We move boxes and trays between packing benches in our own warehouses, and want a platform vehicle that follows floor tape in both directions.
Our technicians run and repair the fleet themselves; we need 200 vehicles a year.

1. It carries 100 kg: boxes of 300 x 300 mm and up on a deck no higher than 300 mm, or trays 400 mm wide on supports at 595 mm, the height of our benches.
2. At rest, the load may be set down at either end of deck or supports, up to 50 mm off the centre line. While travelling, it is centred within 50 mm.
3. It travels at 0.7 m/s both ways, follows 50 mm magnetic tape, stops within 10 mm of a station, and turns on the spot inside a 950 mm circle.
4. Floors are dry indoor concrete, up to 5 mm uneven under any wheel, with ramps of 2 degrees. It must not lose its grip there.
5. It works an 8 hour shift on one charge. Our docks have two sprung contact shoes, one above the other at 16 mm pitch, centred 77 mm above the floor, for 24 V and 10 A. They reach 40 mm forward.
6. It stops for people and objects in its way. Each end has an emergency stop that works without software. One person can free somebody pinned by it, without tools.
7. It weighs no more than 65 kg empty, the limit of our workshop lift table.
8. One technician changes the battery in 15 minutes with hand tools. Wheels, motors and brakes come out without disturbing the electrics. Wearing parts come from trade suppliers.
9. The maker is a sheet metal and machining shop. It has no moulds or dedicated press tools, and will not make any for this job.

The designer's answer:

**Keeping grip with six wheels on a bad floor**

The vehicle must run the same both ways and turn on the spot, so I put two driven wheels on the middle axis and steer by the difference of their speeds. Castors at both ends carry the rest. Six wheels on a floor with 5 mm errors is the real problem.

The usual answer is fixed castors and sprung drive wheels. A spring presses equally hard whether the deck is full or empty. Loaded, I want about 20 kg on each tyre. Empty, those 40 kg would be most of a 55 kg vehicle, and it would teeter on its drive wheels. Weaker springs lose the grip.

So I use levers. On each side a rocker carries the drive wheel in front and a rear castor behind. Its pivot is 175 mm behind the wheel's axis and 90 mm ahead of the castor's swivel, so the tyre takes 90/265, a third, of the pivot's load, and that force grows with the payload. With fixed front castors the body would still stand on four points, and a small bump could unload one rocker. The front castors therefore sit on an axle that rocks across the body. Three pivots always find the floor. The front axle swings 2 degrees, which puts one castor 10 mm above the other, and the rockers take a hump of about 11 mm.

The rear pivots must lie far back, or a load on the rear support lifts the front. That support is 35 mm behind them: 100 x 35 = 3500 kg mm. The body, about 43 kg centred 188 mm ahead of them, holds down with 8100. In front, the support lies 210 mm from the middle and the castors touch down at 235 mm at the worst swivel, so the load stays inside.

With 100 kg on the rear support, 50 mm off centre, one rocker pivot takes about 84 kg, and its castor, swivelled inward, bears 84 x 175/235 = 63 kg. With the load on the front support the axle bears up to 112 kg, and if both front castors swivel to the same side, one takes up to 112 x 175/290 = 68 kg. I buy 75 kg castors. Off centre in front, the body leans on a buffer and loads one castor further; that has to be worked out for the tallest load, and may call for stronger ones.

**Drive**

On a ramp, 155 kg needs 53 N for the slope, some 46 N for rolling at 3 percent, and 31 N to gain 0.2 m/s²: 130 N. A 100 W motor gives 0.32 N m; through 30:1 at 85 percent that is 8 N m, or 107 N at each 150 mm wheel and 213 N together. At 3000 rpm the vehicle does 0.785 m/s.

Grip is tighter than torque. Running rear end first, the castors trail the wrong way for the levers and each tyre carries only about 160 N, so 130 N asks for a friction of 0.41. Setting off front end first before the castors have swung round, the drive's own reaction lightens the tyres, and I estimate up to 0.47, and more with the load off centre. Whether the tyres hold at that stays open. If they slip, the pivots must move toward the wheels, as far as the rear support's load allows.

A wheel with its motor inside would be shorter, but a worn tread would then take motor and bearings with it. I use a plain keyed wheel on a shaft, with a flat hollow-shaft gearmotor that carries torque only. The wheel's middle overhangs the outer of two 6204 bearings by 41 mm. At 430 N on the tyre that bearing sees 430 x 58/17 = 1470 N, and a side force of 0.8 times that load at the floor adds 344 x 75/17 = 1520 N, against a static rating above 6000 N.

Gearbox, motor, brake and encoder are 143 mm long and start 117 mm from the centre line, so each crosses the middle by 26 mm. Mirrored units would collide. I point one motor forward and the other back, and the left swing arm is then the right one turned over. A 0.5 N m spring-applied brake gives 15 N m at the wheel, or 200 N at the tyre, against 53 N for holding on the ramp.

**Front axle and frame**

With 100 kg on the front support the axle bears about 1100 N. If the load is set down so far off centre that the body nearly tips, one castor takes it all, swivelled outward to 175 mm from the pivot: 193 N m. That overloads the castor, but must not bend the axle. At the pivot bore the 36 x 26 mm boss has a modulus of 3420 mm³, giving 56 MPa. 6061-T6 bears 240. At 200 a year without dies, milling from a block is right.

The frame is S235 sheet, laser cut, folded and welded: 3 mm for the base plate and the bridge over which the front axle arches, 2 mm for the bulkheads, 1.5 mm for the wheel housings that act as side beams. Pivot lugs are reamed in line after welding, so weld distortion does not reach the pins. A machined aluminium chassis would need no such step, but it would be far more cutting for a shape that sheet gives directly.

**Deck, supports and skin**

The deck is 2 mm DC01 with two folded ribs. A 300 mm box 50 mm off centre puts 860 N on one rib: 430 x (210 - 75) = 58 N m, over 531 mm³, or 109 MPa for the rib alone. The steel yields at 140 or more.

The tray supports are 40 x 40 mm profile, sawn to length. With the whole 1000 N in the middle of one 420 mm crossbar, 105 N m over about 4600 mm³ is 23 MPa. Welded tube would be lighter, but a bent one could not be changed with a hex key. The posts are split at 255 mm, joined by bars in their slots, so a knocked upper post can be changed once the cap beside it is off, with the frame left whole. The posts would end in bare sawn metal at hand height, so each has an end cap. A 400 mm tray set down 50 mm off centre reaches 40 mm over the posts on one side, so they are sawn 3.5 mm short and the caps lie flush with the crossbars.

With no moulds, the skin is folded and rolled sheet, powder coated. Each end comes off as a unit: cover, cap, controls and rubber edge, on one keyed plug, with a cable loop that lets it slide 250 mm. Only the aerial has its own plug. The rear edge runs lower than the front one, so that it passes unbroken under the charging contacts.

**Stopping**

Nine distance sensors at each end slow the vehicle from 1200 mm and stop it at 400 mm. A safety relay watches both emergency stops and both edges, and cuts the contactor, the drivers' torque and the brake supply without software. An edge yields only about 13 mm, so it protects at the docking creep of 0.05 m/s and not at full speed. A held button at either end releases the brakes through a separate fuse, and the vehicle can be pushed away.

**Building and repairing it**

Weld, ream and coat the frame; lower in the drive modules and pin them; fit front axle, castors and posts; then the sensor carriers and the tray, wired on the bench; then battery, side panels, ends, deck and crossbars. Motor, brake and encoder leads hang in loops from the rockers and rise through split grommets. A gearmotor slides 44 mm off its shaft and drops through the base plate with the tray in place. A wheel draws off sideways once deck and side panel are off.

**Check against the brief**

- 100 kg: the ribs, crossbars, front axle and rear castors worked above hold it; the front castors are open. The welded frame, the rockers, the deck sheet beyond the ribs' ends, the corner brackets and the post joints are to be load tested. Deck at 261 mm and supports at 595 mm: met. The posts stand 380 mm apart along the vehicle, so I must ask for the largest box.
- Load at either end, 50 mm off centre: met for tipping. On the front support the body may lean 2 degrees onto a rubber buffer.
- 0.7 m/s: met, 0.785. Tape following and the 10 mm stop: to be tested.
- Turning circle: met, 845 mm over the rubber edges.
- 5 mm uneven floor: met for wheel contact, 10 and 11 mm of travel, though with a front castor and both wheels of the opposite rocker raised at once a buffer just touches. Ramp: torque met, grip to be tested. A sharp 5 mm sill may need a run-up. If the vehicle has stopped against one, the controller has to back off and run at it, but never where the distance sensors are muted, as at a dock; how far has to be tested. A sill there would hold it, so the buyer must say whether the docks have any.
- 8 hours: missed. 25.6 V x 20 Ah = 512 Wh, or 8.5 hours at an estimated 60 W, but only 7.3 with two scanners at some 5 W each. The battery must hold 25 Ah: 640 Wh, or 9.1 hours at those 70 W when new. Once an eighth is lost to age, only 8 are left, and it must be changed. Its bay is full, so the cells must be denser, not bigger; whether the trade has them is to be checked, and the hours are to be tested.
- Dock: met for reach. The contacts lie 22.5 mm behind the rubber edge's face, within the shoes' reach. The chargers' voltage is unconfirmed: the eight cells need up to 29.2 V behind the blocking diodes.
- Emergency stops: met. Stopping for people: missed. I estimate 270 mm loaded and 370 mm down the ramp, against 400, which is to be tested. The distance sensors and controller are not safety rated, so shared aisles need a risk assessment first. Each end must get a safety-rated laser scanner. Both must stop the vehicle through a second safety relay that resets itself once the way is clear, as the present one waits for a hand; places and fields have to be worked out.
- Freeing a pinned person: missed. It works while the battery has charge and the key switch is on; flat, it needs the charger. The release buttons must get a small reserve battery of their own, which stays live with the key off and whose charge the controller checks; I have still to find room for it.
- 65 kg: met, 55.4 kg by my sum of the pieces, with 9.6 kg left for the devices still missing.
- Battery in 15 minutes: sixteen screws and two plugs, to be timed. Wheels, motors and brakes out with the electrics in place: met, though a swing arm needs the tray out. Wearing parts from the trade: met. Rubber of my own section would need a die, so the ridges beside the controls are cut from stock D profile, 35 x 35 mm; at 30 mm they would end 1 mm below the emergency stop's guard. The rockers' stop pads are stock rubber spacers, 20 mm across and 10 mm thick, which give the rockers their 11 mm of travel.
- No moulds or dedicated press tools: met, as the shop's own pieces are cut, folded, rolled, welded or machined. 200 a year: the hours for each vehicle are not worked out yet.

One more weakness: about 65 kg leaned on the rear controls, 125 mm behind the pivots, lifts the front; with 100 kg on the rear support, (8100 - 3500)/125 = 37 kg does. The rockers' stop pads catch it at 3 degrees; to tip it on over the castors takes 43 x 248/65 = 164 kg there. Whether the lift may remain is a question for the buyer.

The model that follows has neither the laser scanners with their relay, nor the 25 Ah battery, nor the reserve battery for the brake release. All of them hold up its release.

design.py (build123d, millimetres) builds the pieces and their assembly, and ends with product, the parts list, where each made piece names the folder of its shop programs. Its other words: bodies: what moves as one, the first standing still; joins: how the copies of a body hold; joints: a tree, each at 0 in the pose drawn; stops: copies that meet at the end of a range; couples: gears, screws, belts and cables; rolls: how it runs on the floor; cables: drawn only; order: each copy with the way it comes from, and how far; show: about six seconds of the product at work; along: threaded on before the wire is fixed; carries: the load of its use; yearly: how many are made in a year; spec: the ratings, loads, sizes and flows of such a product; drives: what moves each axis; tools: tool points with their payload. Part 1 of 4:

FILE: design.py
"""Two-way platform AGV: a tape-guided vehicle on two drive wheels and four castors.

X runs along the body, with the display end (the front) at -X; Z is up from the floor. Each end piece is built as the
rear one and each side piece as the right (+Y) one. The body stands on three pivots, so that all six wheels keep their
loads on an uneven floor. The front castors sit on an axle that rocks across the body. On each side a rocker
carries a drive wheel and a rear castor. Its pivot lies close to the rear portal, so that the body does not rear with the
rated load at either end of deck or rack. With the load in the middle, the drive wheels bear about a quarter of the weight.
"""

import math

from build123d import *


# ---- Body
LENGTH, WIDTH, HEIGHT, CORNER = 700, 500, 300, 55
SKIRT_Z, WAIST_Z, DECK_Z, RACK_Z = 35, 255, 261, 595
PLATE, SHEET, SKIN, GAP = 3, 2, 1.5, 0.5  # the three gauges, and the seam beside a post
POST, POST_X = 40, 210
NOSE_X, SIDE_Y = LENGTH / 2, WIDTH / 2
POST_Y, INNER_Y = SIDE_Y - POST / 2, SIDE_Y - POST
BAY_X, END_X = POST_X - POST / 2, POST_X + POST / 2
CORNER_X, CORNER_Y = NOSE_X - CORNER, SIDE_Y - CORNER
FLOOR_Z = SKIRT_Z + PLATE
CLEAR = {3: 3.4, 4: 4.5, 5: 5.5, 6: 6.6, 8: 9}  # ISO 273 clearance holes
WIDE = {4: 5, 5: 6}  # clearance holes that must find a welded part
CLINCH = {3: 4.2, 4: 5.4, 5: 6.4}  # holes for self-clinching nuts and standoffs

# ---- End covers and caps
WINDOW_W, WINDOW_H, WINDOW_R, WINDOW_Z, WINDOW_PITCH, SIDE_WINDOW_X = 18, 35, 5, 135, 90, 262
LIGHT_H, LIGHT_Z, LIGHT_Y, LIGHT_X = 16, 209, 128, 289  # the slot runs from LIGHT_Y round the corner to LIGHT_X
LENS_T, LENS_LAP = 3, 6
FLANGE_W, LUG_L, LUG_W, LUG_HOLE = 20, 22, 24, 12
FOOT_LUGS, CAP_LUGS = (85, 280), (150, 252)  # Y on the end wall and X on the side walls
CAP_EDGE, CAP_FOOT_X = 1.5, 198
CONTROL_X, STOP_X, BUTTON_YS, POWER_Y, KEY_Y, AERIAL_Y = 300, 298, (83, 133, 183), -78, -129, -180
METER_AT, METER_BEZEL, METER_BODY = (302, -158), (43, 75), (39, 71)
RIDGE_X, RIDGE_Y, RIDGE_L, RIDGE_W, RIDGE_H = 251.5, 123, 198, 35, 35  # stock D profile, higher than the stop's guard
RIDGE_WALL, RIDGE_END, RIDGE_SCREWS, STRIP_L, STRIP_W, STRIP_T = 3, 2, 140, 170, 14, 4
TAB_W, TAB_TOP, TAB_DROP, TAB_SCREW_X, TAB_SCREWS, TAB_WASHER = 40, 32, 37, 243, 24, (9, 4.3, 0.8)
EDGE_Z, EDGE_H, EDGE_OUT, EDGE_L, RAIL_OVER = 74, 26, 25, 390, 8
REAR_EDGE_Z = 46  # it runs unbroken under the charging contacts
RAIL_STEM, RAIL_HEAD, RAIL_NECK, RAIL_H = 9, 14, 3, 7
EDGE_SCREW_YS, RAIL_END_Y = (-160, -80, 0, 80, 160), -175
EDGE_LEAD_Y, LEAD_BOSS, LEAD_HOLE, LEAD_BORE = -184, 8, 12, 9  # the lead leaves beyond the rail's end; the bore passes its plug
CHARGE_W, CHARGE_H, CHARGE_Z, CHARGE_SCREWS = 54, 34, 77, (66, 24)
CONTACT, CONTACT_PITCH, CONTACT_SUNK = (46, 10), 16, 2.5
SOCKET_THREAD = (4.5, 13)  # the charging socket's barrel, from over its nut to its mouth
SOCKET_PINS = {"plus": (-5, 0), "minus": (5, 0), "pilot": (0, 5)}

# ---- Deck and side panels
DECK_LIP, HEM_R, HEM_W = 20, 1, 14
DECK_SCREW_YS = (-195, -80, 80, 195)
RIB_Y, RIB_L, RIB_W, RIB_H = 70, 368, 32, 27
PANEL_T, PANEL_FLANGE, PANEL_SCREW_Y, PANEL_SCREW_XS = 1.2, 28, 229, (-160, -95, 95, 160)
PANEL_PLAY, SKIRT_SHOULDER, SKIRT_SLOT = 1.5, (8, 4), (11, 9)  # a panel hangs on its rail; its lower flange floats on shoulder screws

# ---- Rack: 40 x 40 profile with slot 8, for slot-8 nuts (lip 4.5, depth 12.2)
PROFILE_R, SLOT_W, SLOT_LIP, SLOT_DEEP, CORE_D, POST_TAP = 3, 8.2, 4.5, 12.2, 6.8, 22
LIP_R = 0.5  # the die rounds the slots' lips, where a hand grips
POST_CAP_T = 3.5  # the posts end so far below the crossbars' tops, and their caps lie flush under a tray
POST_SCREW_ZS = (80, 215)
JOINER_L, JOINER_SCREWS = 140, (-57, -10, 10, 57)
GUSSET, GUSSET_W, GUSSET_T, GUSSET_HOLE = 38, 36, 6, 22

# ---- Frame
BASE_INSET, BASE_BREAK = 3, 0.3  # the plate's rim behind the skin, and its broken edges
CASTOR_X, CASTOR_Y, CASTOR_H, CASTOR_D, CASTOR_TRAIL, CASTOR_HOLES, WELL_R = 265, 145, 100, 75, 30, (51.5, 61.5), 72
WELL_PLAY = 3  # the front wells are longer by this each way, because their castors swing with the axle
BRIDGE_X, BRIDGE_Y, BRIDGE_Z, BRIDGE_HEM_Z = 310, 192, CASTOR_H + PLATE, 78
TONGUE_Y, WING_W, CHEEK_Y, CHEEK_FOOT, CHEEK_Z, CHEEK_END_X = 98, 36, 78, 25, 72, 290  # the front bridge, and the two cheeks under its tongue
SHELF_Y = 70  # the rear shelf passes between the castors
WEB_X, SEAT_Y, SEAT_Z = BAY_X - SHEET, INNER_Y - 3, DECK_Z - 2 * SHEET  # the bulkhead's web, and its top flange
ROOF_Z, SHAFT_SLOT, DRIVE_LIFT = 167, 32, 47  # the wheel housing; a drive goes in raised by the last
LANE_Y, LANE_Z, GROMMET_D, LANE_HOLE, PLUG_HOLE = 138, 180, 35, 35.2, 48  # the cable lanes along both sides
SIDE_RAIL_Z, SIDE_RAIL_TAB = WAIST_Z - PANEL_T, (20, 1.5)  # a side rail's top; its tabs lie on the bulkheads and set its height for welding
HATCH_XS, HATCH_Y, AIR_XS = (-46, 102), -75, (120, 170)  # the base plate is open under each gearmotor, and for air at both ends
STIFFENER_Y, SEAT_W, BRACE_H = 187, 38, 100

# ---- Drive. Z of a drive piece runs outward along the axle, X toward the pivot or the motor.
WHEEL_D, WHEEL_W, TRACK, TREAD = 150, 30, 370, 8
AXLE_Z, WHEEL_Y = WHEEL_D / 2, TRACK / 2 - WHEEL_W / 2
HUB_D, HUB_BOSS, HUB_RIM, HUB_POCKET = WHEEL_D - 2 * TREAD, 38, 120, 11
ARM_L, ARM_W, ARM_H, ARM_R, ARM_FILLET, WHEEL_GAP = 175, 40, 82, 10, 6.5, 13  # the wheel takes a third of the pivot's load
ARM_Y = WHEEL_Y - WHEEL_GAP - ARM_W  # the arm's inboard face
ARM_MIDDLE = ARM_Y + ARM_W / 2
TOE_X, TOE_H, TOE_HOLE, GUIDE_X = 76, 12, 12, 60
TAIL_X, TAIL_H, BEAM_X, BEAM_T, BEAM_SCREW_XS, BEAM_TAP = WEB_X - 2, 2 * (CASTOR_H - AXLE_Z), 98, 12, (108, 158), 22
BEARING_BORE, BEARING_D, BEARING_W, SHOULDER, SHOULDER_D, SPACER = 20, 47, 14, 3, 40, 3  # 6204
PACK = 2 * BEARING_W + SPACER
BORE_GROOVE, SHAFT_GROOVE, PIN_GROOVE = (49.5, 1.85), (19, 1.3), (11.5, 1.1)  # DIN 472 and DIN 471
PIN_D, PIN_PLAY, PIN_HEAD, BUSH_D, BUSH_FLANGE, PIVOT_LUG, LUG_R = 12, 0.04, (18, 3), 14, 1, 4, 14
LUG_PLAY, CLIP_PLAY = 0.4, 0.6  # beside each bush and under the circlip: the lugs are welded
LUG_SPAN = ARM_W + 2 * (BUSH_FLANGE + LUG_PLAY + PIVOT_LUG)
PIN_GRIP, HOUSING_Y = LUG_SPAN + CLIP_PLAY, ARM_MIDDLE + LUG_SPAN / 2  # the housing's wall lies against the outer lug
INPUT_D, INPUT_L, COLLAR_D, WHEEL_SEAT, SHAFT_TAP = 15, 40, 26, 27, 15
SLIDE_FIT, PRESS_FIT, KEY_FIT = 0.02, 0.01, 0.02  # g6 in hub and reducer, k6 in the bearings, P9 keyways
WHEEL_KEY, INPUT_KEY = (6, 22, 3.5, 2.8), (5, 25, 3, 2.3)  # DIN 6885: width, length, depth in shaft and in hub
SEAT_END, COLLAR_END = SHOULDER + PACK, WHEEL_Y - ARM_Y  # along the shaft, from the arm's inboard face
SHAFT_END, WHEEL_KEY_Z, INPUT_KEY_Z = COLLAR_END + WHEEL_SEAT, COLLAR_END + WHEEL_SEAT / 2, -22
WASHER_D, WASHER_T, SINK_M8, SINK_M4 = 32, 6, 18, 9  # countersinks for ISO 10642
REDUCER_W, REDUCER_T, MOTOR_X, MOTOR_D, MOTOR_L, REDUCER_TAP = 80, 44, 57, 72, 60, 14
REDUCER_BOLTS = [(x, side * y) for x, y in ((-31, 31), (10, 33)) for side in (-1, 1)]
ARM_TAPS = [(way * x, y) for way in (1, -1) for x, y in REDUCER_BOLTS]  # the right motor points back and the left one forward
STAGE_1, STAGE_2 = (7, 42), (11.5, 57.5)  # pitch circles: 6 x 5 = 30 to 1
IDLER_X = ((sum(STAGE_2) / 2) ** 2 - (sum(STAGE_1) / 2) ** 2 + MOTOR_X**2) / (2 * MOTOR_X)
IDLER_Y = math.sqrt((sum(STAGE_2) / 2) ** 2 - IDLER_X**2)
BRAKE_D, BRAKE_L, BRAKE_PCD, BRAKE_PLUG, DRIVE_SLIDE = 46, 25, 40, (28, 0, 16), 44  # a gearmotor slides so far to leave its shaft
ENCODER_D, ENCODER_BASE, ENCODER_TAP = 32, 2, 6
PAD_D, PAD_BORE, PAD_T, NUT_M8, PAD_WASHER = 20, 8, 10, 6.8, (24, 8.4, 2)
PAD_GAP = AXLE_Z - FLOOR_Z - NUT_M8 - PAD_WASHER[2] - PAD_T  # from the toe's middle to either pad
PAD_REACH = ARM_L + GUIDE_X + PAD_D / 2
SWING = math.degrees(math.atan2(PAD_GAP, PAD_REACH) - math.asin(TOE_H / 2 / math.hypot(PAD_GAP, PAD_REACH)))  # a hump or dip of 11

# ---- Front axle. Its pivot has the rockers' pin and bushes.
FRONT_PIVOT_X, BAR_W, BAR_H, BAR_END, BAR_R, BOSS_Y, BOSS_RUN, BOSS_R = 255, 25, 26, 135, 2, 14, 18, 12
BUFFER_D, BUFFER_H, BUFFER_PLATE, BUFFER_STUD, BUFFER_TAP, BUFFER_Y, BUFFER_GAP = 25, 8, 1.5, 10, 12, 75, 3
AXLE_LUG, AXLE_LUG_ROOT, AXLE_LUG_DEEP = 6, 36, (24, 12)  # one eye takes the knock of a sill; deep in the middle and at the ends
BOSS_L = LUG_SPAN - 2 * (AXLE_LUG + LUG_PLAY + BUSH_FLANGE)
BAR_X, BAR_Z = FRONT_PIVOT_X + (BOSS_L - BAR_W) / 2, BRIDGE_Z + BUFFER_GAP + BUFFER_H  # the bar's middle, and its underside
FRONT_PIVOT_Z, FOOT_SIZE = BAR_Z + BAR_H / 2, [span + 20 for span in CASTOR_HOLES]
FOOT_Y = CASTOR_Y - FOOT_SIZE[1] / 2  # where a castor's foot begins
AXLE_LUG_XS = (FRONT_PIVOT_X - LUG_SPAN / 2, FRONT_PIVOT_X + LUG_SPAN / 2 - AXLE_LUG)
BUFFER_RIM, BUFFER_DROP = BUFFER_Y + BUFFER_D / 2, BAR_H / 2 + BUFFER_H
FRONT_SWING = math.degrees(math.asin((BUFFER_DROP + BUFFER_GAP) / math.hypot(BUFFER_RIM, BUFFER_DROP)) - math.atan2(BUFFER_DROP, BUFFER_RIM))  # one castor 10 over the other

# ---- Sensors and electrics
SENSOR_W, SENSOR_H, SENSOR_T, SENSOR_SCREWS, SENSOR_PLUG, SENSOR_BACK = 22, 44, 16, 34, 8, 4
CARRIER_INSET = SENSOR_BACK + SENSOR_T
CARRIER_TOP, CARRIER_FOOT, CARRIER_SCREW, CARRIER_END_X = 160, (282, 90), (293, 50), 246
LED_W, LED_T, LED_LEAD_Y = 10, 2, LIGHT_Y + 8
LED_LEAD_HOLE = 12  # passes a light strip's 3-pin JST XH plug
TAPE_X, TAPE_Z, TAPE_SIZE, TAPE_SCREWS, TAPE_LEAD_Y = 291, 30, (24, 110, 16), 50, 42
BRACKET_SCREWS, BRACKET_SCREW_Z, TAPE_GROMMETS, TAPE_GROMMET_D = 70, 76, ((207, 0), (268, TAPE_LEAD_Y)), 19.1
READER_X, READER_SIZE, READER_SCREWS, READER_SPACER = -sum(AIR_XS) / 2, (34, 60, 22), 84, 3
SPEAKER_AT, SPEAKER_CUT, SPEAKER_SCREWS, SPEAKER_Z, SOUND_X = (220, 48), 44, 42, BRIDGE_Z + 1.5, 202
VOICE_AT, RADIO_AT, MODULE_SIZE, MODULE_SCREWS, SMA_H = (219, -58), (232, 20), (36, 52, 24), 62, 10
TRAY_X, TRAY_Y, TRAY_Z, TRAY_FLANGE, TRAY_SCREW, TRAY_GROMMETS = 184, 161, 136, 184, (150, 174), ((-150, -96), (160, 109))
TRAY_UNDER = TRAY_Z - SHEET
GROMMET_WAYS = {"motor": (6, 0, 8), "encoder": (4, 0, 0), "near": (4, -3.5, -7), "far": (4, 3.5, -7)}  # bore, X, Y
BATTERY_SIZE, FOAM, PAD_L = (155, 240, 92), 3, 90  # eight prismatic cells of 27 x 70 x 134 and their board
STRAP_W, STRAP_TAB, STRAP_SCREWS = 30, (60, 16), 183
STRAP_Y = BATTERY_SIZE[1] / 2 + GAP - SHEET - STRAP_W / 2
STRAP_Z = TRAY_Z + BATTERY_SIZE[2] + FOAM - 1  # each strap squeezes its pad by 1
DRIVER_Y, DRIVER_SIZE, DRIVER_SCREWS = 206, (88, 60, 33), 99
DRIVER_PORTS = {"can": -30, "sto": -18, "minus": -6, "plus": 6, "encoder": 18, "motor": 30}
DIN_X, DIN_Y, DIN_L, DIN_H, DIN_SCREWS = 132, -2, 184, 7.5, 120  # EN 60715 top hat rail, 35 x 7.5
MODULAR, RELAY = (18, 84, 42, 56), (45, 99, 62, 107)  # width, depth, and height over the rail of terminals and top
DIN_UNITS = {"zero": -78, "fuse": -60, "plus": -42, "main": -24, "contactor": -6, "safety": 25.5, "run": 57, "brake": 75}  # the tall relay stands between the deck's ribs
DIN_CLAMP_YS, DIN_CLAMP_W = (-89.5, 86.5), 5
SOCKET_FLANGE, SOCKET_BARREL, PLUG_RING, PLUG_L = 3, 18, 40, 60
MOUNT_X, MOUNT_W, MOUNT_R, MOUNT_FOOT, MOUNT_SCREWS = TRAY_X - SOCKET_BARREL, 36, 24, 20, (12, 20)  # the end sockets stand within the tray's length
DUCT_SIZE = (90, 30, 60)
BOARD_AT, BOARD_SIZE, BOARD_R, BOARD_T, BOARD_HOLES, STANDOFF = (-132, 20), (100, 120), 3, 1.6, (90, 110), 8
FRONT_PLUGS = ("front sensors", "front far light", "front near light", "front tape", "voice")
REAR_PLUGS = ("rear sensors", "rear far light", "rear near light", "rear tape", "rear buttons", "radio", "right drive")
SIDE_PLUGS = ("supply", "safety", "reader", "left drive")
BOARD_PLUGS = {
    **{name: (-36, 41 - 15 * k) for k, name in enumerate(FRONT_PLUGS)},
    **{name: (36, 44 - 14 * k) for k, name in enumerate(REAR_PLUGS)},
    **{name: (-27 + 17 * k, -53) for k, name in enumerate(SIDE_PLUGS)},
    "battery": (-14, 53),
    "front buttons": (0, 53),
    "charge": (14, 53),
}

RISING, HANGING = (Align.CENTER, Align.CENTER, Align.MIN), (Align.CENTER, Align.CENTER, Align.MAX)
CUT = Mode.SUBTRACT
X, Y, Z = Vector(1, 0, 0), Vector(0, 1, 0), Vector(0, 0, 1)


# ======== Features that many pieces share
def facing(point, way):
    """A place at the point, with its Z along the way."""
    return Plane(origin=point, z_dir=way).location


def pairs(y):
    return (-y, y)


def slab(xs, ys, zs, mode=Mode.ADD):
    """A block between two values of each coordinate."""
    with Locations((sum(xs) / 2, sum(ys) / 2, sum(zs) / 2)):
        Box(*(abs(b - a) for a, b in (xs, ys, zs)), mode=mode)


def rod(d, z0, z1, mode=Mode.ADD):
    """A round along Z."""
    with Locations((0, 0, (z0 + z1) / 2)):
        Cylinder(d / 2, abs(z1 - z0), mode=mode)


def opening(us, vs, radius, mode=CUT):
    """A rounded rectangle in a sketch, between two values of each coordinate."""
    with Locations((sum(us) / 2, sum(vs) / 2)):
        RectangleRounded(abs(us[1] - us[0]), abs(vs[1] - vs[0]), radius, mode=mode)


def round_off(sketch, point, radius):
    fillet(sketch.vertices().sort_by_distance(Vector(point))[0], radius)


def folded(points, t, radius=None):
    """The section of sheet t thick that lies to the left of the points. Its bends have the inside radius t unless given."""
    line = [Vector(p) for p in points]
    ways = [(b - a).normalized() for a, b in zip(line, line[1:])]
    lefts = [Vector(-w.Y, w.X) for w in (ways[0], *ways, ways[-1])]
    other = [p + (a + b) * (t / (1 + a.dot(b))) for p, a, b in zip(line, lefts, lefts[1:])]
    with BuildSketch() as section:
        Polygon(*line, *other[::-1], align=None)
        for k in range(1, len(line) - 1):
            inside, outside = (other[k], line[k]) if ways[k - 1].cross(ways[k]).Z > 0 else (line[k], other[k])
            round_off(section, inside, radius or t)
            round_off(section, outside, (radius or t) + t)
    return section.sketch


def wrap(inset, t, start=END_X + GAP):
    """The U that runs round an end of the body, inset from its skin."""
    x, y = NOSE_X - inset, SIDE_Y - inset
    return folded([(start, -y), (x, -y), (x, y), (start, y)], t, CORNER - inset - t)


def wall_places(end_ys, side_x, inset, z, corners=False):
    """Places round an end, inset from its skin: Z points outward and Y up."""
    spots = [((side_x, -SIDE_Y), -90), *(((NOSE_X, y), 0) for y in end_ys), ((side_x, SIDE_Y), 90)]
    if corners:
        reach = CORNER * math.cos(math.radians(45))
        spots[1:1] = [((CORNER_X + reach, -CORNER_Y - reach), -45)]
        spots[-1:-1] = [((CORNER_X + reach, CORNER_Y + reach), 45)]
    return [Pos(x, y, z) * Rot(0, 0, angle) * Plane.YZ.offset(-inset).location for (x, y), angle in spots]


def window_places(inset):
    return wall_places([k * WINDOW_PITCH for k in range(-2, 3)], SIDE_WINDOW_X, inset, WINDOW_Z, corners=True)


def lug_places(lugs, z):
    """The screw holes of four lugs; Y of each place points away from the wall."""
    return [place * Rot(-90, 0, 0) for place in wall_places(pairs(lugs[0]), lugs[1], SKIN + LUG_HOLE, z)]


def grid(dx, dy, x=0, y=0):
    """The corners of a rectangle of holes, or its two ends."""
    return sorted({(x + i * dx / 2, y + j * dy / 2) for i in (-1, 1) for j in (-1, 1)})


def holes(points, d):
    """Round holes in a sketch."""
    with Locations(*points):
        Circle(d / 2, mode=CUT)


def bores(points, d):
    """Holes along Z, right through a part."""
    with Locations(*points):
        Hole(d / 2)


PANEL_HOLES = [(x, y) for y in pairs(PANEL_SCREW_Y) for x in PANEL_SCREW_XS]
READER_HOLES = grid(0, READER_SCREWS, READER_X)
CASTOR_BOLTS = [p for y in pairs(CASTOR_Y) for p in grid(*CASTOR_HOLES, CASTOR_X, y)]
CARRIER_HOLES = grid(0, 2 * CARRIER_SCREW[1], CARRIER_SCREW[0])
VOICE_HOLES, RADIO_HOLES = (grid(0, MODULE_SCREWS, *place) for place in (VOICE_AT, RADIO_AT))
SPEAKER_HOLES, BUFFER_HOLES = grid(SPEAKER_SCREWS, SPEAKER_SCREWS, *SPEAKER_AT), grid(0, 2 * BUFFER_Y, BAR_X)
BRACKET_HOLES = [(BRIDGE_X, y, BRACKET_SCREW_Z) for y in pairs(BRACKET_SCREWS / 2)]
RIDGE_HOLES = [p for y in pairs(RIDGE_Y) for p in grid(0, RIDGE_SCREWS, RIDGE_X, y)]
TAB_HOLES = grid(0, TAB_SCREWS, TAB_SCREW_X)
BEAM_HOLES, GUIDE_HOLES = [(x, ARM_MIDDLE) for x in BEAM_SCREW_XS], grid(0, 2 * ARM_MIDDLE, -GUIDE_X)
DRIVER_HOLES, TRAY_HOLES = grid(DRIVER_SCREWS, 0, 0, DRIVER_Y), grid(2 * TRAY_SCREW[0], 0, 0, TRAY_SCREW[1])
DIN_HOLES, STRAP_HOLES = grid(0, DIN_SCREWS, DIN_X, DIN_Y), grid(STRAP_SCREWS, 2 * STRAP_Y)
STANDOFF_HOLES = grid(*BOARD_HOLES, *BOARD_AT)
MOUNT_HOLES = grid(2 * (MOUNT_X - MOUNT_SCREWS[0]), MOUNT_SCREWS[1], 0, -LANE_Y)
BRAKE_TAPS = [(BRAKE_PCD / 2 * math.cos(math.radians(a)), BRAKE_PCD / 2 * math.sin(math.radians(a))) for a in (60, 180, 300)]
ENCODER_TAPS = grid(0, BRAKE_PCD)


# ======== Welded frame
def make_base_plate():
    """Hands reach under it to lift and to service the vehicle; the chamfers of its rim and openings are left off here."""
    with BuildPart() as plate:
        with BuildSketch(Plane.XY.offset(SKIRT_Z)):
            RectangleRounded(LENGTH - 2 * BASE_INSET, WIDTH - 2 * BASE_INSET, CORNER - BASE_INSET)
            with GridLocations(2 * POST_X, 2 * POST_Y, 2, 2):  # the ears under the posts come out flush with the skin
                Rectangle(POST, POST)
                Circle(CLEAR[8] / 2, mode=CUT)
            holes(grid(0, 2 * CASTOR_Y, CASTOR_X), 2 * WELL_R)
            with Locations(*grid(0, 2 * CASTOR_Y, -CASTOR_X)):
                SlotCenterToCenter(2 * WELL_PLAY, 2 * WELL_R, rotation=90, mode=CUT)
            for side in (-1, 1):
                opening(pairs(WHEEL_D / 2), (side * (WHEEL_Y - 2), side * WIDTH), 10)  # the wheel draws straight off through this notch
                opening((-ARM_H / 2 - 5, BEAM_X - 24), (side * (ARM_Y - 12), side * (HOUSING_Y - 3)), 5)  # arm
                for way in (-1, 1):  # dirt falls out of the wheel housing
                    opening((way * (WHEEL_D / 2 + 25), way * (WEB_X - 18)), (side * (WHEEL_Y + 2), side * (INNER_Y + 2)), 10)
                opening([-x for x in AIR_XS], (side * (READER_SCREWS / 2 + 14), side * (HOUSING_Y - 16)), 12)  # air, beside the card reader
            opening(AIR_XS, pairs(ARM_Y - 20), 12)  # air, between the pivot lugs
            holes(GUIDE_HOLES, CLEAR[8])
            with PolarLocations(0, 2):
                opening(HATCH_XS, (HATCH_Y, ARM_Y + 3), 5)  # encoder, brake and gearmotor come out from below, with the tray in place
                opening((SOUND_X, BRIDGE_X + 7), pairs(TAPE_SIZE[1] / 2 + 5), 8)  # loudspeaker and tape sensor
                holes([(p.position.X, p.position.Y) for p in lug_places(FOOT_LUGS, 0)], WIDE[5])
            with Locations((READER_X, 0)):
                RectangleRounded(READER_SIZE[0] + 4, READER_SIZE[1] + 4, 4, mode=CUT)
            holes(PANEL_HOLES, CLINCH[5])
            holes(READER_HOLES, CLINCH[4])
        extrude(amount=PLATE)
    return plate.part


def bulkhead(air_y, plug_y, beams):
    with BuildPart() as wall:
        extrude(Plane.XZ * folded([(BAY_X + SEAT_W, SEAT_Z), (WEB_X, SEAT_Z), (WEB_X, FLOOR_Z)], SHEET), amount=SEAT_Y, both=True)
        slab((WEB_X, BAY_X), pairs(SIDE_Y - BASE_INSET), (FLOOR_Z, SIDE_RAIL_Z - SHEET))
        with BuildSketch(Plane.YZ.offset(WEB_X)):
            opening(pairs(LANE_Y - 30), (TRAY_Z + 12, SEAT_Z - 24), 15, Mode.ADD)
            opening(pairs(air_y), (FLOOR_Z + 12, CASTOR_H - 10), 12, Mode.ADD)
            for y in pairs(ARM_MIDDLE) * beams:  # the castor beams rock in these
                opening((y - ARM_W / 2 - 3, y + ARM_W / 2 + 3), (CASTOR_H - 7, CASTOR_H + BEAM_T + 7), 4, Mode.ADD)
            for y, d in ((plug_y, PLUG_HOLE), (-plug_y, LANE_HOLE)):  # the end plug on the left, a grommet on the right
                with Locations((y, LANE_Z)):
                    Circle(d / 2)
            with Locations(*[(y, z) for y in pairs(POST_Y) for z in POST_SCREW_ZS]):
                Circle(CLEAR[8] / 2)
            with Locations(*[(y, SEAT_Z - 2 * SHEET) for y in pairs(SEAT_Y + 3)]):  # bend reliefs
                SlotOverall(14, 6, rotation=90)
        extrude(amount=SHEET, mode=CUT)
        bores([(POST_X, y) for y in DECK_SCREW_YS], CLINCH[4])
    return wall.part


def make_front_bulkhead():
    return bulkhead(CHEEK_Y - 14, LANE_Y, beams=False)


def make_rear_bulkhead():
    return bulkhead(SHELF_Y - 14, -LANE_Y, beams=True)


def sensor_seats(t, grommet):
    """The tab and the holes by which bridge and shelf, t thick, carry sensor carrier and tape sensor."""
    slab((BRIDGE_X - t, BRIDGE_X), pairs(TAPE_SIZE[1] / 2), (BRACKET_SCREW_Z - 12, BRIDGE_HEM_Z))
    bores([grommet], TAPE_GROMMET_D)
    bores(CARRIER_HOLES, CLINCH[5])
    with Locations(*[facing(p, X) for p in BRACKET_HOLES]):
        Hole(CLINCH[5] / 2, t)


def make_castor_bridge():
    """Its tongue carries the front axle, between the castors; its wings take the tongue's thrust out to the wheel housings."""
    with BuildPart() as bridge:
        extrude(Plane.XZ * folded([(BRIDGE_X, BRIDGE_HEM_Z), (BRIDGE_X, BRIDGE_Z), (BAY_X, BRIDGE_Z)], PLATE), amount=TONGUE_Y, both=True)
        slab((BAY_X, BAY_X + WING_W), pairs(BRIDGE_Y), (CASTOR_H, BRIDGE_Z))
        fillet([bridge.edges().filter_by(Axis.Z).sort_by_distance((BAY_X + WING_W, y, BRIDGE_Z))[0] for y in pairs(TONGUE_Y)], 8)
        sensor_seats(PLATE, TAPE_GROMMETS[0])
        with BuildSketch(Plane.XY.offset(CASTOR_H)):  # the axle lugs rise through these
            with Locations(*[(x + AXLE_LUG / 2, 0) for x in AXLE_LUG_XS]):
                SlotCenterToCenter(AXLE_LUG_ROOT, AXLE_LUG + 0.4, rotation=90)
        extrude(amount=PLATE, mode=CUT)
        bores([SPEAKER_AT], SPEAKER_CUT)
        bores(SPEAKER_HOLES, 3)  # tapped M3
        bores(VOICE_HOLES, CLINCH[4])
    return bridge.part


def make_bridge_cheek():
    """Props the bridge's tongue from bulkhead and base plate, under one of the axle's buffers; it is cut away for the castor to swivel."""
    foot = BAY_X + CHEEK_FOOT
    knee = (foot + 30, CHEEK_Z)
    with BuildPart() as cheek:
        with BuildSketch() as outline:
            Polygon((BAY_X, FLOOR_Z), (foot, FLOOR_Z), knee, (CHEEK_END_X, BRIDGE_HEM_Z), (CHEEK_END_X, CASTOR_H), (BAY_X, CASTOR_H), align=None)
            round_off(outline, knee, 20)
            chamfer(outline.vertices().group_by(Axis.X)[0], 6)  # pass the bulkhead's welds
        extrude(amount=PLATE)
    return cheek.part


def make_axle_lug():
    """The pivot is the origin. The lug's eye rises through the bridge, and its shoulders bear under it, from cheek to cheek."""
    top, root, (middle, end) = CASTOR_H - FRONT_PIVOT_Z, AXLE_LUG_ROOT / 2, AXLE_LUG_DEEP
    half = [(root, top - middle), (CHEEK_Y, top - end), (CHEEK_Y, top - 4), (CHEEK_Y - 4, top), (root, top), (root, top + PLATE), (LUG_R, 0)]  # its corners pass the cheeks' welds
    with BuildPart() as lug:
        with BuildSketch():
            Polygon(*half, *[(-u, v) for u, v in half[::-1]], align=None)
            Circle(LUG_R)
            Circle(PIN_D / 2, mode=CUT)  # reamed in line after welding
        extrude(amount=AXLE_LUG)
    return lug.part


def make_rear_shelf():
    """Its side walls come down to the base plate as gussets."""
    flat_x, flat_y = BRIDGE_X - 2 * SHEET, SHELF_Y - 2 * SHEET
    with BuildPart() as shelf:
        sides = folded([(SHELF_Y, FLOOR_Z), (SHELF_Y, BRIDGE_Z), (-SHELF_Y, BRIDGE_Z), (-SHELF_Y, FLOOR_Z)], SHEET)
        extrude(Plane.YZ.offset(BAY_X) * sides, amount=flat_x - BAY_X, dir=X)
        with BuildSketch(Plane.XZ):  # room for the castors to swivel
            Polygon((BAY_X + 25, FLOOR_Z), (flat_x, FLOOR_Z), (flat_x, BRIDGE_HEM_Z), (BAY_X + 55, BRIDGE_HEM_Z), align=None)
        extrude(amount=SHELF_Y, both=True, mode=CUT)
        extrude(Plane.XZ * folded([(BRIDGE_X, BRIDGE_HEM_Z), (BRIDGE_X, BRIDGE_Z), (flat_x - 10, BRIDGE_Z)], SHEET), amount=flat_y, both=True)
        corner = (BRIDGE_HEM_Z, BRIDGE_Z - 2 * SHEET)  # both corners are welded shut with the frame; their beads are left off
        slab((BRIDGE_X - SHEET, BRIDGE_X), pairs(SHELF_Y), corner)
        for side in (-1, 1):
            slab((flat_x, BRIDGE_X - SHEET - GAP), (side * (SHELF_Y - SHEET), side * SHELF_Y), corner)
        sensor_seats(SHEET, TAPE_GROMMETS[1])
        bores(RADIO_HOLES, CLINCH[4])
    return shelf.part


def make_side_rail():
    y, inner = SIDE_Y - BASE_INSET, PANEL_SCREW_Y - SIDE_RAIL_TAB[0] / 2
    with BuildPart() as rail:
        extrude(Plane.YZ * folded([(y, SIDE_RAIL_Z - 22), (y, SIDE_RAIL_Z), (inner, SIDE_RAIL_Z)], SHEET), amount=WEB_X, both=True)
        slab(pairs(WEB_X + SIDE_RAIL_TAB[1]), (inner, inner + SIDE_RAIL_TAB[0]), (SIDE_RAIL_Z - SHEET, SIDE_RAIL_Z))
        bores([(x, PANEL_SCREW_Y) for x in PANEL_SCREW_XS], CLINCH[5])
    return rail.part


def make_wheel_housing():
    """The frame's side beam. It shuts the wheel in, takes the pivot's load, and carries tray and motor driver; its openings lie under the tray."""
    y = HOUSING_Y + SKIN
    with BuildPart() as housing:
        extrude(Plane.YZ * folded([(SIDE_Y - BASE_INSET, ROOF_Z), (HOUSING_Y, ROOF_Z), (HOUSING_Y, FLOOR_Z)], SKIN), amount=WEB_X, both=True)
        with BuildSketch(Plane.XZ.offset(-y)):
            opening(pairs(SHAFT_SLOT / 2), (AXLE_Z - 24, AXLE_Z + DRIVE_LIFT + SHAFT_SLOT / 2), 15, Mode.ADD)
            with Locations(*grid(2 * ARM_L, 0, 0, AXLE_Z)):  # for the pivot pin's head, on either side of the vehicle
                Circle(PIN_HEAD[0] / 2 + 1)
        extrude(amount=SKIN, mode=CUT)
        bores(TRAY_HOLES, CLINCH[5])
        bores(DRIVER_HOLES, CLINCH[4])
    return housing.part


def make_pivot_lug():
    """The pivot is the origin; the lug stands on the base plate and against the rear bulkhead."""
    back, foot = WEB_X - ARM_L, FLOOR_Z - AXLE_Z
    with BuildPart() as lug:
        with BuildSketch() as outline:
            Polygon((-LUG_R, foot), (back, foot), (back, LUG_R), (-LUG_R, LUG_R), align=None)
            round_off(outline, (-LUG_R, LUG_R), LUG_R)
            chamfer(outline.vertices().sort_by_distance((back, foot))[0], 6)  # passes the bulkhead's weld
            Circle(PIN_D / 2, mode=CUT)  # reamed in line after welding
        extrude(amount=PIVOT_LUG)
    return lug.part


def make_stiffener():
    """Stands on the castor bridge, and props the bulkhead's top flange."""
    height = SEAT_Z - SHEET - BRIDGE_Z
    with BuildPart() as stiffener:
        with BuildSketch() as outline:
            Rectangle(SEAT_W - 4, height, align=(Align.MIN, Align.MIN))
            chamfer(outline.vertices().group_by(Axis.X)[0], 6)  # pass the bend and the weld
        extrude(amount=SHEET)
    return stiffener.part


def make_seat_brace():
    """Props the rear bulkhead's top flange; its toe bears on the web where the wheel housing backs it."""
    with BuildPart() as brace:
        with BuildSketch() as outline:
            Polygon((0, -BRACE_H), (10, -BRACE_H), (SEAT_W - 4, 0), (0, 0), align=None)
            chamfer(outline.vertices().sort_by_distance((0, 0))[0], 6)  # passes the bend
        extrude(amount=SHEET)
    return brace.part


# ======== Skin. The cut edges of covers, side panels and deck are deburred by hand before coating.
def end_cover(edge_z, contacts):
    with BuildPart() as cover:
        extrude(Plane.XY.offset(SKIRT_Z) * wrap(0, SKIN), amount=WAIST_Z - SKIRT_Z, dir=Z)
        with BuildSketch(*window_places(0)):
            RectangleRounded(WINDOW_W, WINDOW_H, WINDOW_R)
        extrude(amount=2 * SKIN, both=True, mode=CUT)
        with BuildPart(mode=CUT) as slots:  # the light slots run round both corners
            slab((LIGHT_X, LENGTH), (LIGHT_Y, WIDTH), (LIGHT_Z - LIGHT_H / 2, LIGHT_Z + LIGHT_H / 2))
            fillet(slots.edges().filter_by(Axis.X).group_by(Axis.Y)[0] + slots.edges().filter_by(Axis.Y).group_by(Axis.X)[0], 2)
            mirror(about=Plane.XZ)
        with BuildSketch(Plane.YZ.offset(NOSE_X)):
            with Locations(*[(y, edge_z) for y in EDGE_SCREW_YS]):  # behind the safety edge
                Circle(CLINCH[4] / 2)
            with Locations((EDGE_LEAD_Y, edge_z)):
                Circle(LEAD_HOLE / 2)
            if contacts:
                with Locations((0, CHARGE_Z)):
                    RectangleRounded(CHARGE_W + GAP, CHARGE_H + GAP, 2)
                    with GridLocations(*CHARGE_SCREWS, 2, 2):
                        SlotOverall(CLEAR[4] + 1.5, CLEAR[4])
        extrude(amount=-SKIN, mode=CUT)
    return cover.part


def make_front_cover():
    return end_cover(EDGE_Z, contacts=False)


def make_rear_cover():
    return end_cover(REAR_EDGE_Z, contacts=True)


def make_cover_flange():
    """Welded inside the cover's top; the cap is screwed to it from below"""
    with BuildPart() as flange:
        extrude(Plane.XY.offset(WAIST_Z - SHEET) * wrap(SKIN, FLANGE_W, END_X + 4), amount=SHEET, dir=Z)
        bores(lug_places(CAP_LUGS, WAIST_Z), WIDE[5])
    return flange.part


def make_lug():
    """Four hold a cover on the base plate, and four hold a cap on its cover"""
    with BuildPart() as lug:
        with BuildSketch() as outline:
            with Locations((0, LUG_L / 2 - LUG_HOLE)):
                Rectangle(LUG_W, LUG_L)
            fillet(outline.vertices().group_by(Axis.Y)[-1], 6)
            Circle(CLINCH[5] / 2, mode=CUT)
        extrude(amount=PLATE)
    return lug.part


def make_lens():
    x, y = NOSE_X - SKIN, SIDE_Y - SKIN
    with BuildPart() as lens:
        section = folded([(x, LIGHT_Y - LENS_LAP), (x, y), (LIGHT_X - LENS_LAP, y)], LENS_T, CORNER - SKIN - LENS_T)
        extrude(section, amount=LIGHT_H / 2 + LENS_LAP, both=True)
    return lens.part


def cap_top(fittings, meter):
    with BuildPart() as top:
        with BuildSketch(Plane.XY.offset(HEIGHT - SHEET)) as outline:
            with Locations(((END_X + GAP + NOSE_X) / 2, 0)):
                Rectangle(NOSE_X - END_X - GAP, WIDTH)
            fillet(outline.vertices().group_by(Axis.X)[-1], CORNER)
            fillet(outline.vertices().group_by(Axis.X)[0], 2)
        extrude(amount=SHEET)
        fillet(top.edges().group_by(Axis.Z)[-1], CAP_EDGE)
        bores([(CONTROL_X, y) for y in BUTTON_YS], 22.3)  # 22 mm panel buttons
        bores([(STOP_X, 0)], 16.2)  # 16 mm emergency stop
        bores(RIDGE_HOLES, CLEAR[4])
        bores(TAB_HOLES, CLINCH[4])
        for y, d in fittings:
            bores([(CONTROL_X, y)], d)
        if meter:
            with Locations((*METER_AT, HEIGHT)):
                Box(METER_BODY[0] + 0.4, METER_BODY[1] + 0.4, 4 * SHEET, mode=CUT)
    return top.part


def make_front_cap_top():
    return cap_top([(POWER_Y, 22.3)], meter=True)


def make_rear_cap_top():
    return cap_top([(POWER_Y, 20.2), (KEY_Y, 22.3), (AERIAL_Y, 12.2)], meter=False)  # GX20 socket, 22 mm key switch and M12 aerial


def make_cap_band():
    with BuildPart() as band:
        extrude(Plane.XY.offset(WAIST_Z) * wrap(0, SKIN), amount=HEIGHT - SHEET - WAIST_Z, dir=Z)
    return band.part

def make_cap_wall():
    """Closes the cap toward the deck; its foot lies between deck and bulkhead."""
    x, top = END_X + GAP + SHEET, HEIGHT - SHEET
    with BuildPart() as wall:
        extrude(Plane.XZ * folded([(CAP_FOOT_X, SEAT_Z), (x, SEAT_Z), (x, top)], SHEET), amount=SEAT_Y, both=True)
        slab((END_X + GAP, x), pairs(SIDE_Y - SKIN), (SEAT_Z + 2 * SHEET, top))
        bores([(POST_X, y) for y in DECK_SCREW_YS], WIDE[5])
    return wall.part


def make_side_panel():
    y, low = SIDE_Y - PANEL_FLANGE, SKIRT_Z - PANEL_PLAY - PANEL_T  # it passes clear under the coated base plate
    with BuildPart() as panel:
        extrude(Plane.YZ * folded([(y, low), (SIDE_Y, low), (SIDE_Y, WAIST_Z), (y, WAIST_Z)], PANEL_T), amount=BAY_X - GAP, both=True)
        bores([(x, PANEL_SCREW_Y) for x in PANEL_SCREW_XS], WIDE[5])
        with BuildSketch(Plane.XY.offset(low)):
            with Locations(*[(x, PANEL_SCREW_Y) for x in PANEL_SCREW_XS]):
                SlotOverall(*SKIRT_SLOT)
        extrude(amount=PANEL_T, mode=CUT)
    return panel.part


def make_deck():
    """Hemmed along the sides, turned up at the ends, and notched for the posts."""
    under, top, hem = DECK_Z - SHEET, DECK_Z + DECK_LIP, SHEET + HEM_R
    with BuildPart() as deck:
        extrude(Plane.XZ * folded([(-END_X, top), (-END_X, under), (END_X, under), (END_X, top)], SHEET), amount=INNER_Y - GAP, both=True)
        with BuildSketch(Plane.YZ):
            with Locations((0, DECK_Z - hem)):
                SlotOverall(WIDTH, 2 * hem)
                SlotOverall(WIDTH - 2 * SHEET, 2 * HEM_R, mode=CUT)
                Rectangle(WIDTH - 2 * HEM_W, hem, align=(Align.CENTER, Align.MAX), mode=CUT)
        extrude(amount=BAY_X - GAP, both=True)
        notches = grid(2 * (BAY_X - GAP), 2 * (INNER_Y - GAP))
        fillet([deck.edges().filter_by(Axis.Z).sort_by_distance((*p, under))[0] for p in notches], PROFILE_R)
        bores([(x, y) for x in pairs(POST_X) for y in DECK_SCREW_YS], WIDE[4])
    return deck.part


def make_deck_rib():
    """A channel, spot welded under the deck"""
    with BuildPart() as rib:
        extrude(Plane.YZ * folded([(RIB_W / 2, -RIB_H), (RIB_W / 2, 0), (-RIB_W / 2, 0), (-RIB_W / 2, -RIB_H)], SKIN), amount=RIB_L / 2, both=True)
    return rib.part


def make_deck_tab():
    """Slides on its slots until it holds the deck's lip."""
    x, z = END_X - 2 * SHEET, HEIGHT + SHEET
    with BuildPart() as tab:
        extrude(Plane.XZ * folded([(x + TAB_TOP, z), (x, z), (x, z - TAB_DROP)], SHEET), amount=TAB_W / 2, both=True)
        fillet(tab.edges().filter_by(Axis.X).group_by(Axis.Z)[0] + tab.edges().filter_by(Axis.Z).group_by(Axis.X)[-1], 3)
        with BuildSketch(Plane.XY.offset(HEIGHT)):
            with Locations(*TAB_HOLES):
                SlotOverall(16, CLEAR[4])
        extrude(amount=SHEET, mode=CUT)
    return tab.part


def arch(inset=0):
    """The ridge's section: a D that lies on its flat."""
    with BuildSketch() as section:
        SlotOverall(2 * (RIDGE_H - inset), RIDGE_W - 2 * inset, rotation=90)
        with Locations((0, inset)):
            Rectangle(2 * RIDGE_W, 2 * RIDGE_W, align=(Align.CENTER, Align.MIN), mode=Mode.INTERSECT)
    return section.sketch


def make_ridge():
    """A hollow rubber profile that keeps a load off the controls."""
    with BuildPart() as ridge:
        extrude(Plane.XZ * arch(), amount=RIDGE_L / 2 - RIDGE_END, both=True)
        extrude(Plane.XZ * arch(RIDGE_WALL), amount=RIDGE_L / 2, both=True, mode=CUT)
        with Locations(*grid(0, RIDGE_SCREWS)):
            Hole(CLEAR[4] / 2, RIDGE_WALL)
    return ridge.part


def make_ridge_end():
    with BuildPart() as end:
        extrude(arch(), amount=RIDGE_END, dir=Z)
    return end.part


def make_ridge_strip():
    """The nut strip inside a ridge"""
    with BuildPart() as strip:
        with BuildSketch():
            RectangleRounded(STRIP_W, STRIP_L, 4)
            holes(grid(0, RIDGE_SCREWS), 4)  # tapped M4
        extrude(amount=STRIP_T)
    return strip.part


def rail_section(tight=0):
    """The T on which a safety edge sits; X of the sketch stands out from the cover."""
    stem, head = RAIL_STEM / 2 - tight, RAIL_HEAD / 2 - tight
    with BuildSketch() as section:
        Polygon((0, -stem), (RAIL_NECK, -stem), (RAIL_NECK, -head), (RAIL_H, -head), (RAIL_H, head), (RAIL_NECK, head), (RAIL_NECK, stem), (0, stem), align=None)
        fillet(section.vertices().group_by(Axis.X)[-1], 1.5)
    return section.sketch


def make_edge_rail():
    """The edge slides on from the short end, so that its lead never passes over the rail."""
    with BuildPart() as rail:
        extrude(Plane.XZ.offset(-RAIL_END_Y) * rail_section(), amount=EDGE_L / 2 + RAIL_OVER - RAIL_END_Y, dir=Y)
        with Locations(*[facing((RAIL_H, y, 0), X) for y in EDGE_SCREW_YS]):
            CounterSinkHole(CLEAR[4] / 2, SINK_M4 / 2, counter_sink_angle=90)
    return rail.part


# ======== Rack
def profile_section():
    face = POST / 2
    lip, floor = face - SLOT_LIP, face - SLOT_DEEP
    half = [(SLOT_W / 2, face), (SLOT_W / 2, lip), (7, lip), (7, face - 2), (10.2, face - 2), (10.2, 11.5), (6.5, floor)]
    with BuildSketch() as section:
        RectangleRounded(POST, POST, PROFILE_R)
        with PolarLocations(0, 4):
            Polygon(*half[::-1], *[(-u, v) for u, v in half], align=None, mode=CUT)
        for lip_edge in grid(SLOT_W, POST) + grid(POST, SLOT_W):
            round_off(section, lip_edge, LIP_R)
        with GridLocations(30.2, 30.2, 2, 2):
            RectangleRounded(6, 6, 1.5, mode=CUT)
        Circle(CORE_D / 2, mode=CUT)
    return section.sketch


def profile(length):
    with BuildPart() as bar:
        extrude(profile_section(), amount=length, dir=Z)
    return bar.part


def make_lower_post():
    with BuildPart() as post:
        extrude(profile_section(), amount=WAIST_Z - FLOOR_Z, dir=Z)
        rod(8, 0, POST_TAP, CUT)  # tapped M8
    return post.part


def make_upper_post():
    return profile(RACK_Z - POST_CAP_T - WAIST_Z)


def make_crossbar():
    return profile(2 * INNER_Y)


# ======== Drive
def arm_outline():
    half, toe, tail = ARM_H / 2, TOE_H / 2, TAIL_H / 2
    upper = [(TAIL_X, tail), (BEAM_X - 10, tail), (half, half), (-half, half), (-half, toe), (-TOE_X, toe)]
    with BuildSketch() as outline:
        Polygon(*upper, *[(x, -y) for x, y in upper[::-1]], align=None)
        for (x, y), radius in zip(upper, (20, 40, 30, ARM_R, ARM_FILLET, 2)):
            for side in (-1, 1):
                round_off(outline, (x, side * y), radius)
    return outline.sketch


def arm_window():
    with BuildSketch() as window:
        Polygon((40, -31), (98, -12), (98, 12), (40, 31), align=None)
        fillet(window.vertices(), ARM_FILLET + GAP)
    return window.sketch


def make_swing_arm():
    """The rocker's front half. It is the same either way up, so the left arm is the right one turned over."""
    with BuildPart() as arm:
        extrude(arm_outline(), amount=ARM_W, dir=Z)
        extrude(arm_window(), amount=ARM_W, dir=Z, mode=CUT)
        rod(SHOULDER_D, 0, SHOULDER, CUT)  # centres the reducer
        rod(BEARING_D, SHOULDER, ARM_W, CUT)
        rod(BORE_GROOVE[0], SEAT_END, SEAT_END + BORE_GROOVE[1], CUT)
        bores([(ARM_L, 0)], BUSH_D)
        mouths = arm.edges().filter_by(GeomType.CIRCLE).filter_by(lambda e: e.is_closed).group_by(Axis.Z)
        chamfer(mouths[0] + mouths[-1], GAP)
        with Locations(*ARM_TAPS):
            rod(6, 0, REDUCER_TAP, CUT)  # tapped M6
            rod(5, 0, REDUCER_TAP + 4, CUT)
        bores([facing((-GUIDE_X, 0, ARM_W / 2), Y)], TOE_HOLE)
        with Locations(*[facing((x, side * TAIL_H / 2, ARM_W / 2), Y * side) for x in BEAM_SCREW_XS for side in (-1, 1)]):
            rod(8, -BEAM_TAP, 0, CUT)  # tapped M8
            rod(CORE_D, -TAIL_H, 0, CUT)
    return arm.part


def make_castor_beam():
    """The rocker's rear half: it lies on the arm's tail and carries a rear castor. The left one is this turned over."""
    (near, far), (inner, outer) = ((middle - span / 2 - 10, middle + span / 2 + 10) for middle, span in zip((CASTOR_X, CASTOR_Y), CASTOR_HOLES))
    neck, edge = BAY_X + 10, ARM_Y + ARM_W
    with BuildPart() as beam:
        with BuildSketch(Plane.XY.offset(CASTOR_H)) as outline:
            Polygon((BEAM_X, ARM_Y), (neck, ARM_Y), (near, inner), (far, inner), (far, outer), (near, outer), (neck, edge), (BEAM_X, edge), align=None)
            fillet(outline.vertices(), 8)
            holes(BEAM_HOLES, CLEAR[8])
            holes(grid(*CASTOR_HOLES, CASTOR_X, CASTOR_Y), 8)  # tapped M8
            holes([(CASTOR_X, CASTOR_Y)], 40)
        extrude(amount=BEAM_T)
    return beam.part


def axle_feet():
    with BuildSketch() as feet:
        with Locations((CASTOR_X, 0)):
            RectangleRounded(FOOT_SIZE[0], 2 * CASTOR_Y + FOOT_SIZE[1], 8)
    return feet.sketch


def axle_bar():
    """The front axle's bar from above; it swells to a boss for the two bushes."""
    front, back = BAR_X + BAR_W / 2, BAR_X - BAR_W / 2
    half = [(front, BAR_END), (back, BAR_END), (back, BOSS_Y + BOSS_RUN), (front - BOSS_L, BOSS_Y)]
    with BuildSketch() as bar:
        Polygon(*half, *[(x, -y) for x, y in half[::-1]], align=None)
        for (x, y), radius in zip(half, (8, 8, BOSS_R, 4)):
            for side in (-1, 1):
                round_off(bar, (x, side * y), radius)
    return bar.sketch


def make_front_axle():
    """Arches over the castor bridge, with a front castor under each foot."""
    with BuildPart() as axle:
        extrude(Plane.XY.offset(CASTOR_H) * axle_feet(), amount=BEAM_T, dir=Z)
        extrude(Plane.XY.offset(CASTOR_H) * axle_bar(), amount=BAR_Z + BAR_H - CASTOR_H, dir=Z)
        with BuildSketch(Plane.YZ.offset(CASTOR_X)):
            opening(pairs(FOOT_Y), (CASTOR_H - BEAM_T, BAR_Z), BAR_R, Mode.ADD)
        extrude(amount=FOOT_SIZE[0], both=True, mode=CUT)
        bores([facing((FRONT_PIVOT_X, 0, FRONT_PIVOT_Z), X)], BUSH_D)
        chamfer(axle.edges().filter_by(GeomType.CIRCLE).filter_by(lambda e: e.is_closed), GAP)
        bores(CASTOR_BOLTS, 8)  # tapped M8
        with Locations(*BUFFER_HOLES):
            rod(6, BAR_Z, BAR_Z + BUFFER_TAP, CUT)  # tapped M6
            rod(5, BAR_Z, BAR_Z + BUFFER_TAP + 4, CUT)
    return axle.part


def shaft_profile():
    """Radius and Z of the wheel shaft, from the reducer's end to the wheel's."""
    drive, seat, collar, wheel = (INPUT_D - SLIDE_FIT) / 2, (BEARING_BORE + PRESS_FIT) / 2, COLLAR_D / 2, (BEARING_BORE - SLIDE_FIT) / 2
    start, c = -1 - INPUT_L, GAP
    return [(drive - c, start), (drive, start + c), (drive, -1), (seat - c, -1), (seat, c - 1), (seat, SEAT_END), (collar - c, SEAT_END), (collar, SEAT_END + c),
            (collar, COLLAR_END - c), (collar - c, COLLAR_END), (wheel, COLLAR_END), (wheel, SHAFT_END - c), (wheel - c, SHAFT_END)]


def turned(profile):
    """The half section of a solid turned piece."""
    with BuildSketch(Plane.XZ) as half:
        Polygon((0, profile[0][1]), *profile, (0, profile[-1][1]), align=None)
    return half.sketch


KEYWAYS = ((INPUT_KEY, INPUT_D, INPUT_KEY_Z), (WHEEL_KEY, BEARING_BORE, WHEEL_KEY_Z))


def make_wheel_shaft():
    with BuildPart() as shaft:
        revolve(turned(shaft_profile()), Axis.Z)
        with BuildSketch(Plane.XZ):
            with Locations((SHAFT_GROOVE[0] / 2, SHOULDER)):
                Rectangle(2, SHAFT_GROOVE[1], align=(Align.MIN, Align.MAX))
        revolve(axis=Axis.Z, mode=CUT)
        for (width, length, depth, _), d, z in KEYWAYS:
            with BuildSketch(Plane.YZ.offset(d / 2 - depth)):
                with Locations((0, z)):
                    SlotOverall(length, width - KEY_FIT, rotation=90)
            extrude(amount=depth, mode=CUT)
        rod(8, SHAFT_END - SHAFT_TAP, SHAFT_END, CUT)  # tapped M8
        rod(CORE_D, SHAFT_END - SHAFT_TAP - 5, SHAFT_END, CUT)
    return shaft.part


PIN_L = PIN_GRIP + PIN_GROOVE[1] + 2


def make_pivot_pin():
    with BuildPart() as pin:
        rod(PIN_HEAD[0], -PIN_HEAD[1], 0)
        rod(PIN_D - PIN_PLAY, 0, PIN_L)
        chamfer(pin.edges().group_by(Axis.Z)[0] + pin.edges().group_by(Axis.Z)[-1], GAP)
        with BuildSketch(Plane.XZ):
            with Locations((PIN_GROOVE[0] / 2, PIN_GRIP)):
                Rectangle(2, PIN_GROOVE[1], align=(Align.MIN, Align.MIN))
        revolve(axis=Axis.Z, mode=CUT)
    return pin.part


INNER_SPACER, OUTER_SPACER = (COLLAR_D, BEARING_BORE + 0.2), (BEARING_D - 0.2, SHOULDER_D + 1)


def sleeve(outside, bore, length):
    with BuildPart() as ring:
        with BuildSketch():
            Circle(outside / 2)
            Circle(bore / 2, mode=CUT)
        extrude(amount=length)
    return ring.part


def make_inner_spacer():
    return sleeve(*INNER_SPACER, SPACER)


def make_outer_spacer():
    return sleeve(*OUTER_SPACER, SPACER)


def make_end_washer():
    with BuildPart() as washer:
        rod(WASHER_D, 0, WASHER_T)
        chamfer(washer.edges().group_by(Axis.Z)[-1], 1)
        with Locations((0, 0, WASHER_T)):
            CounterSinkHole(CLEAR[8] / 2, SINK_M8 / 2, counter_sink_angle=90)
    return washer.part


def make_stop_pad():
    return sleeve(PAD_D, PAD_BORE, PAD_T)


# ======== Carriers for the electrics
def facets(inset):
    """One corner of the sensor carrier: where its slanted facet meets the end and the side."""
    half = (CORNER - inset) * math.tan(math.radians(22.5))
    return [(NOSE_X - inset, CORNER_Y + half), (CORNER_X + half, SIDE_Y - inset)]


def make_sensor_carrier():
    """Holds nine sensors behind their windows, and two light strips behind their lenses."""
    x, y, low, high = NOSE_X - CARRIER_INSET, SIDE_Y - CARRIER_INSET, BRIDGE_Z + 2 * SKIN, LIGHT_Z + LED_W
    half = [*facets(CARRIER_INSET), (CARRIER_END_X, y)]
    with BuildPart() as carrier:
        extrude(Plane.XY.offset(low) * folded([*[(u, -v) for u, v in half[::-1]], *half], SKIN), amount=high - low, dir=Z)
        slab((END_X, NOSE_X), pairs(LIGHT_Y - 6), (CARRIER_TOP, high), CUT)
        slab((END_X, LIGHT_X - 4), pairs(SIDE_Y), (CARRIER_TOP, high), CUT)
        extrude(Plane.XZ * folded([(CARRIER_FOOT[0], BRIDGE_Z), (x, BRIDGE_Z), (x, low + 5)], SKIN), amount=CARRIER_FOOT[1], both=True)
        bores(CARRIER_HOLES, CLEAR[5])
        with BuildSketch(*window_places(CARRIER_INSET)):
            Circle(11 / 2)
            with GridLocations(0, SENSOR_SCREWS, 1, 2):
                Circle(CLEAR[3] / 2)
        extrude(amount=-SKIN, mode=CUT)
        with Locations(*[facing((x, v, LIGHT_Z), X) for v in pairs(LED_LEAD_Y)]):
            Hole(LED_LEAD_HOLE / 2, SKIN)
    return carrier.part
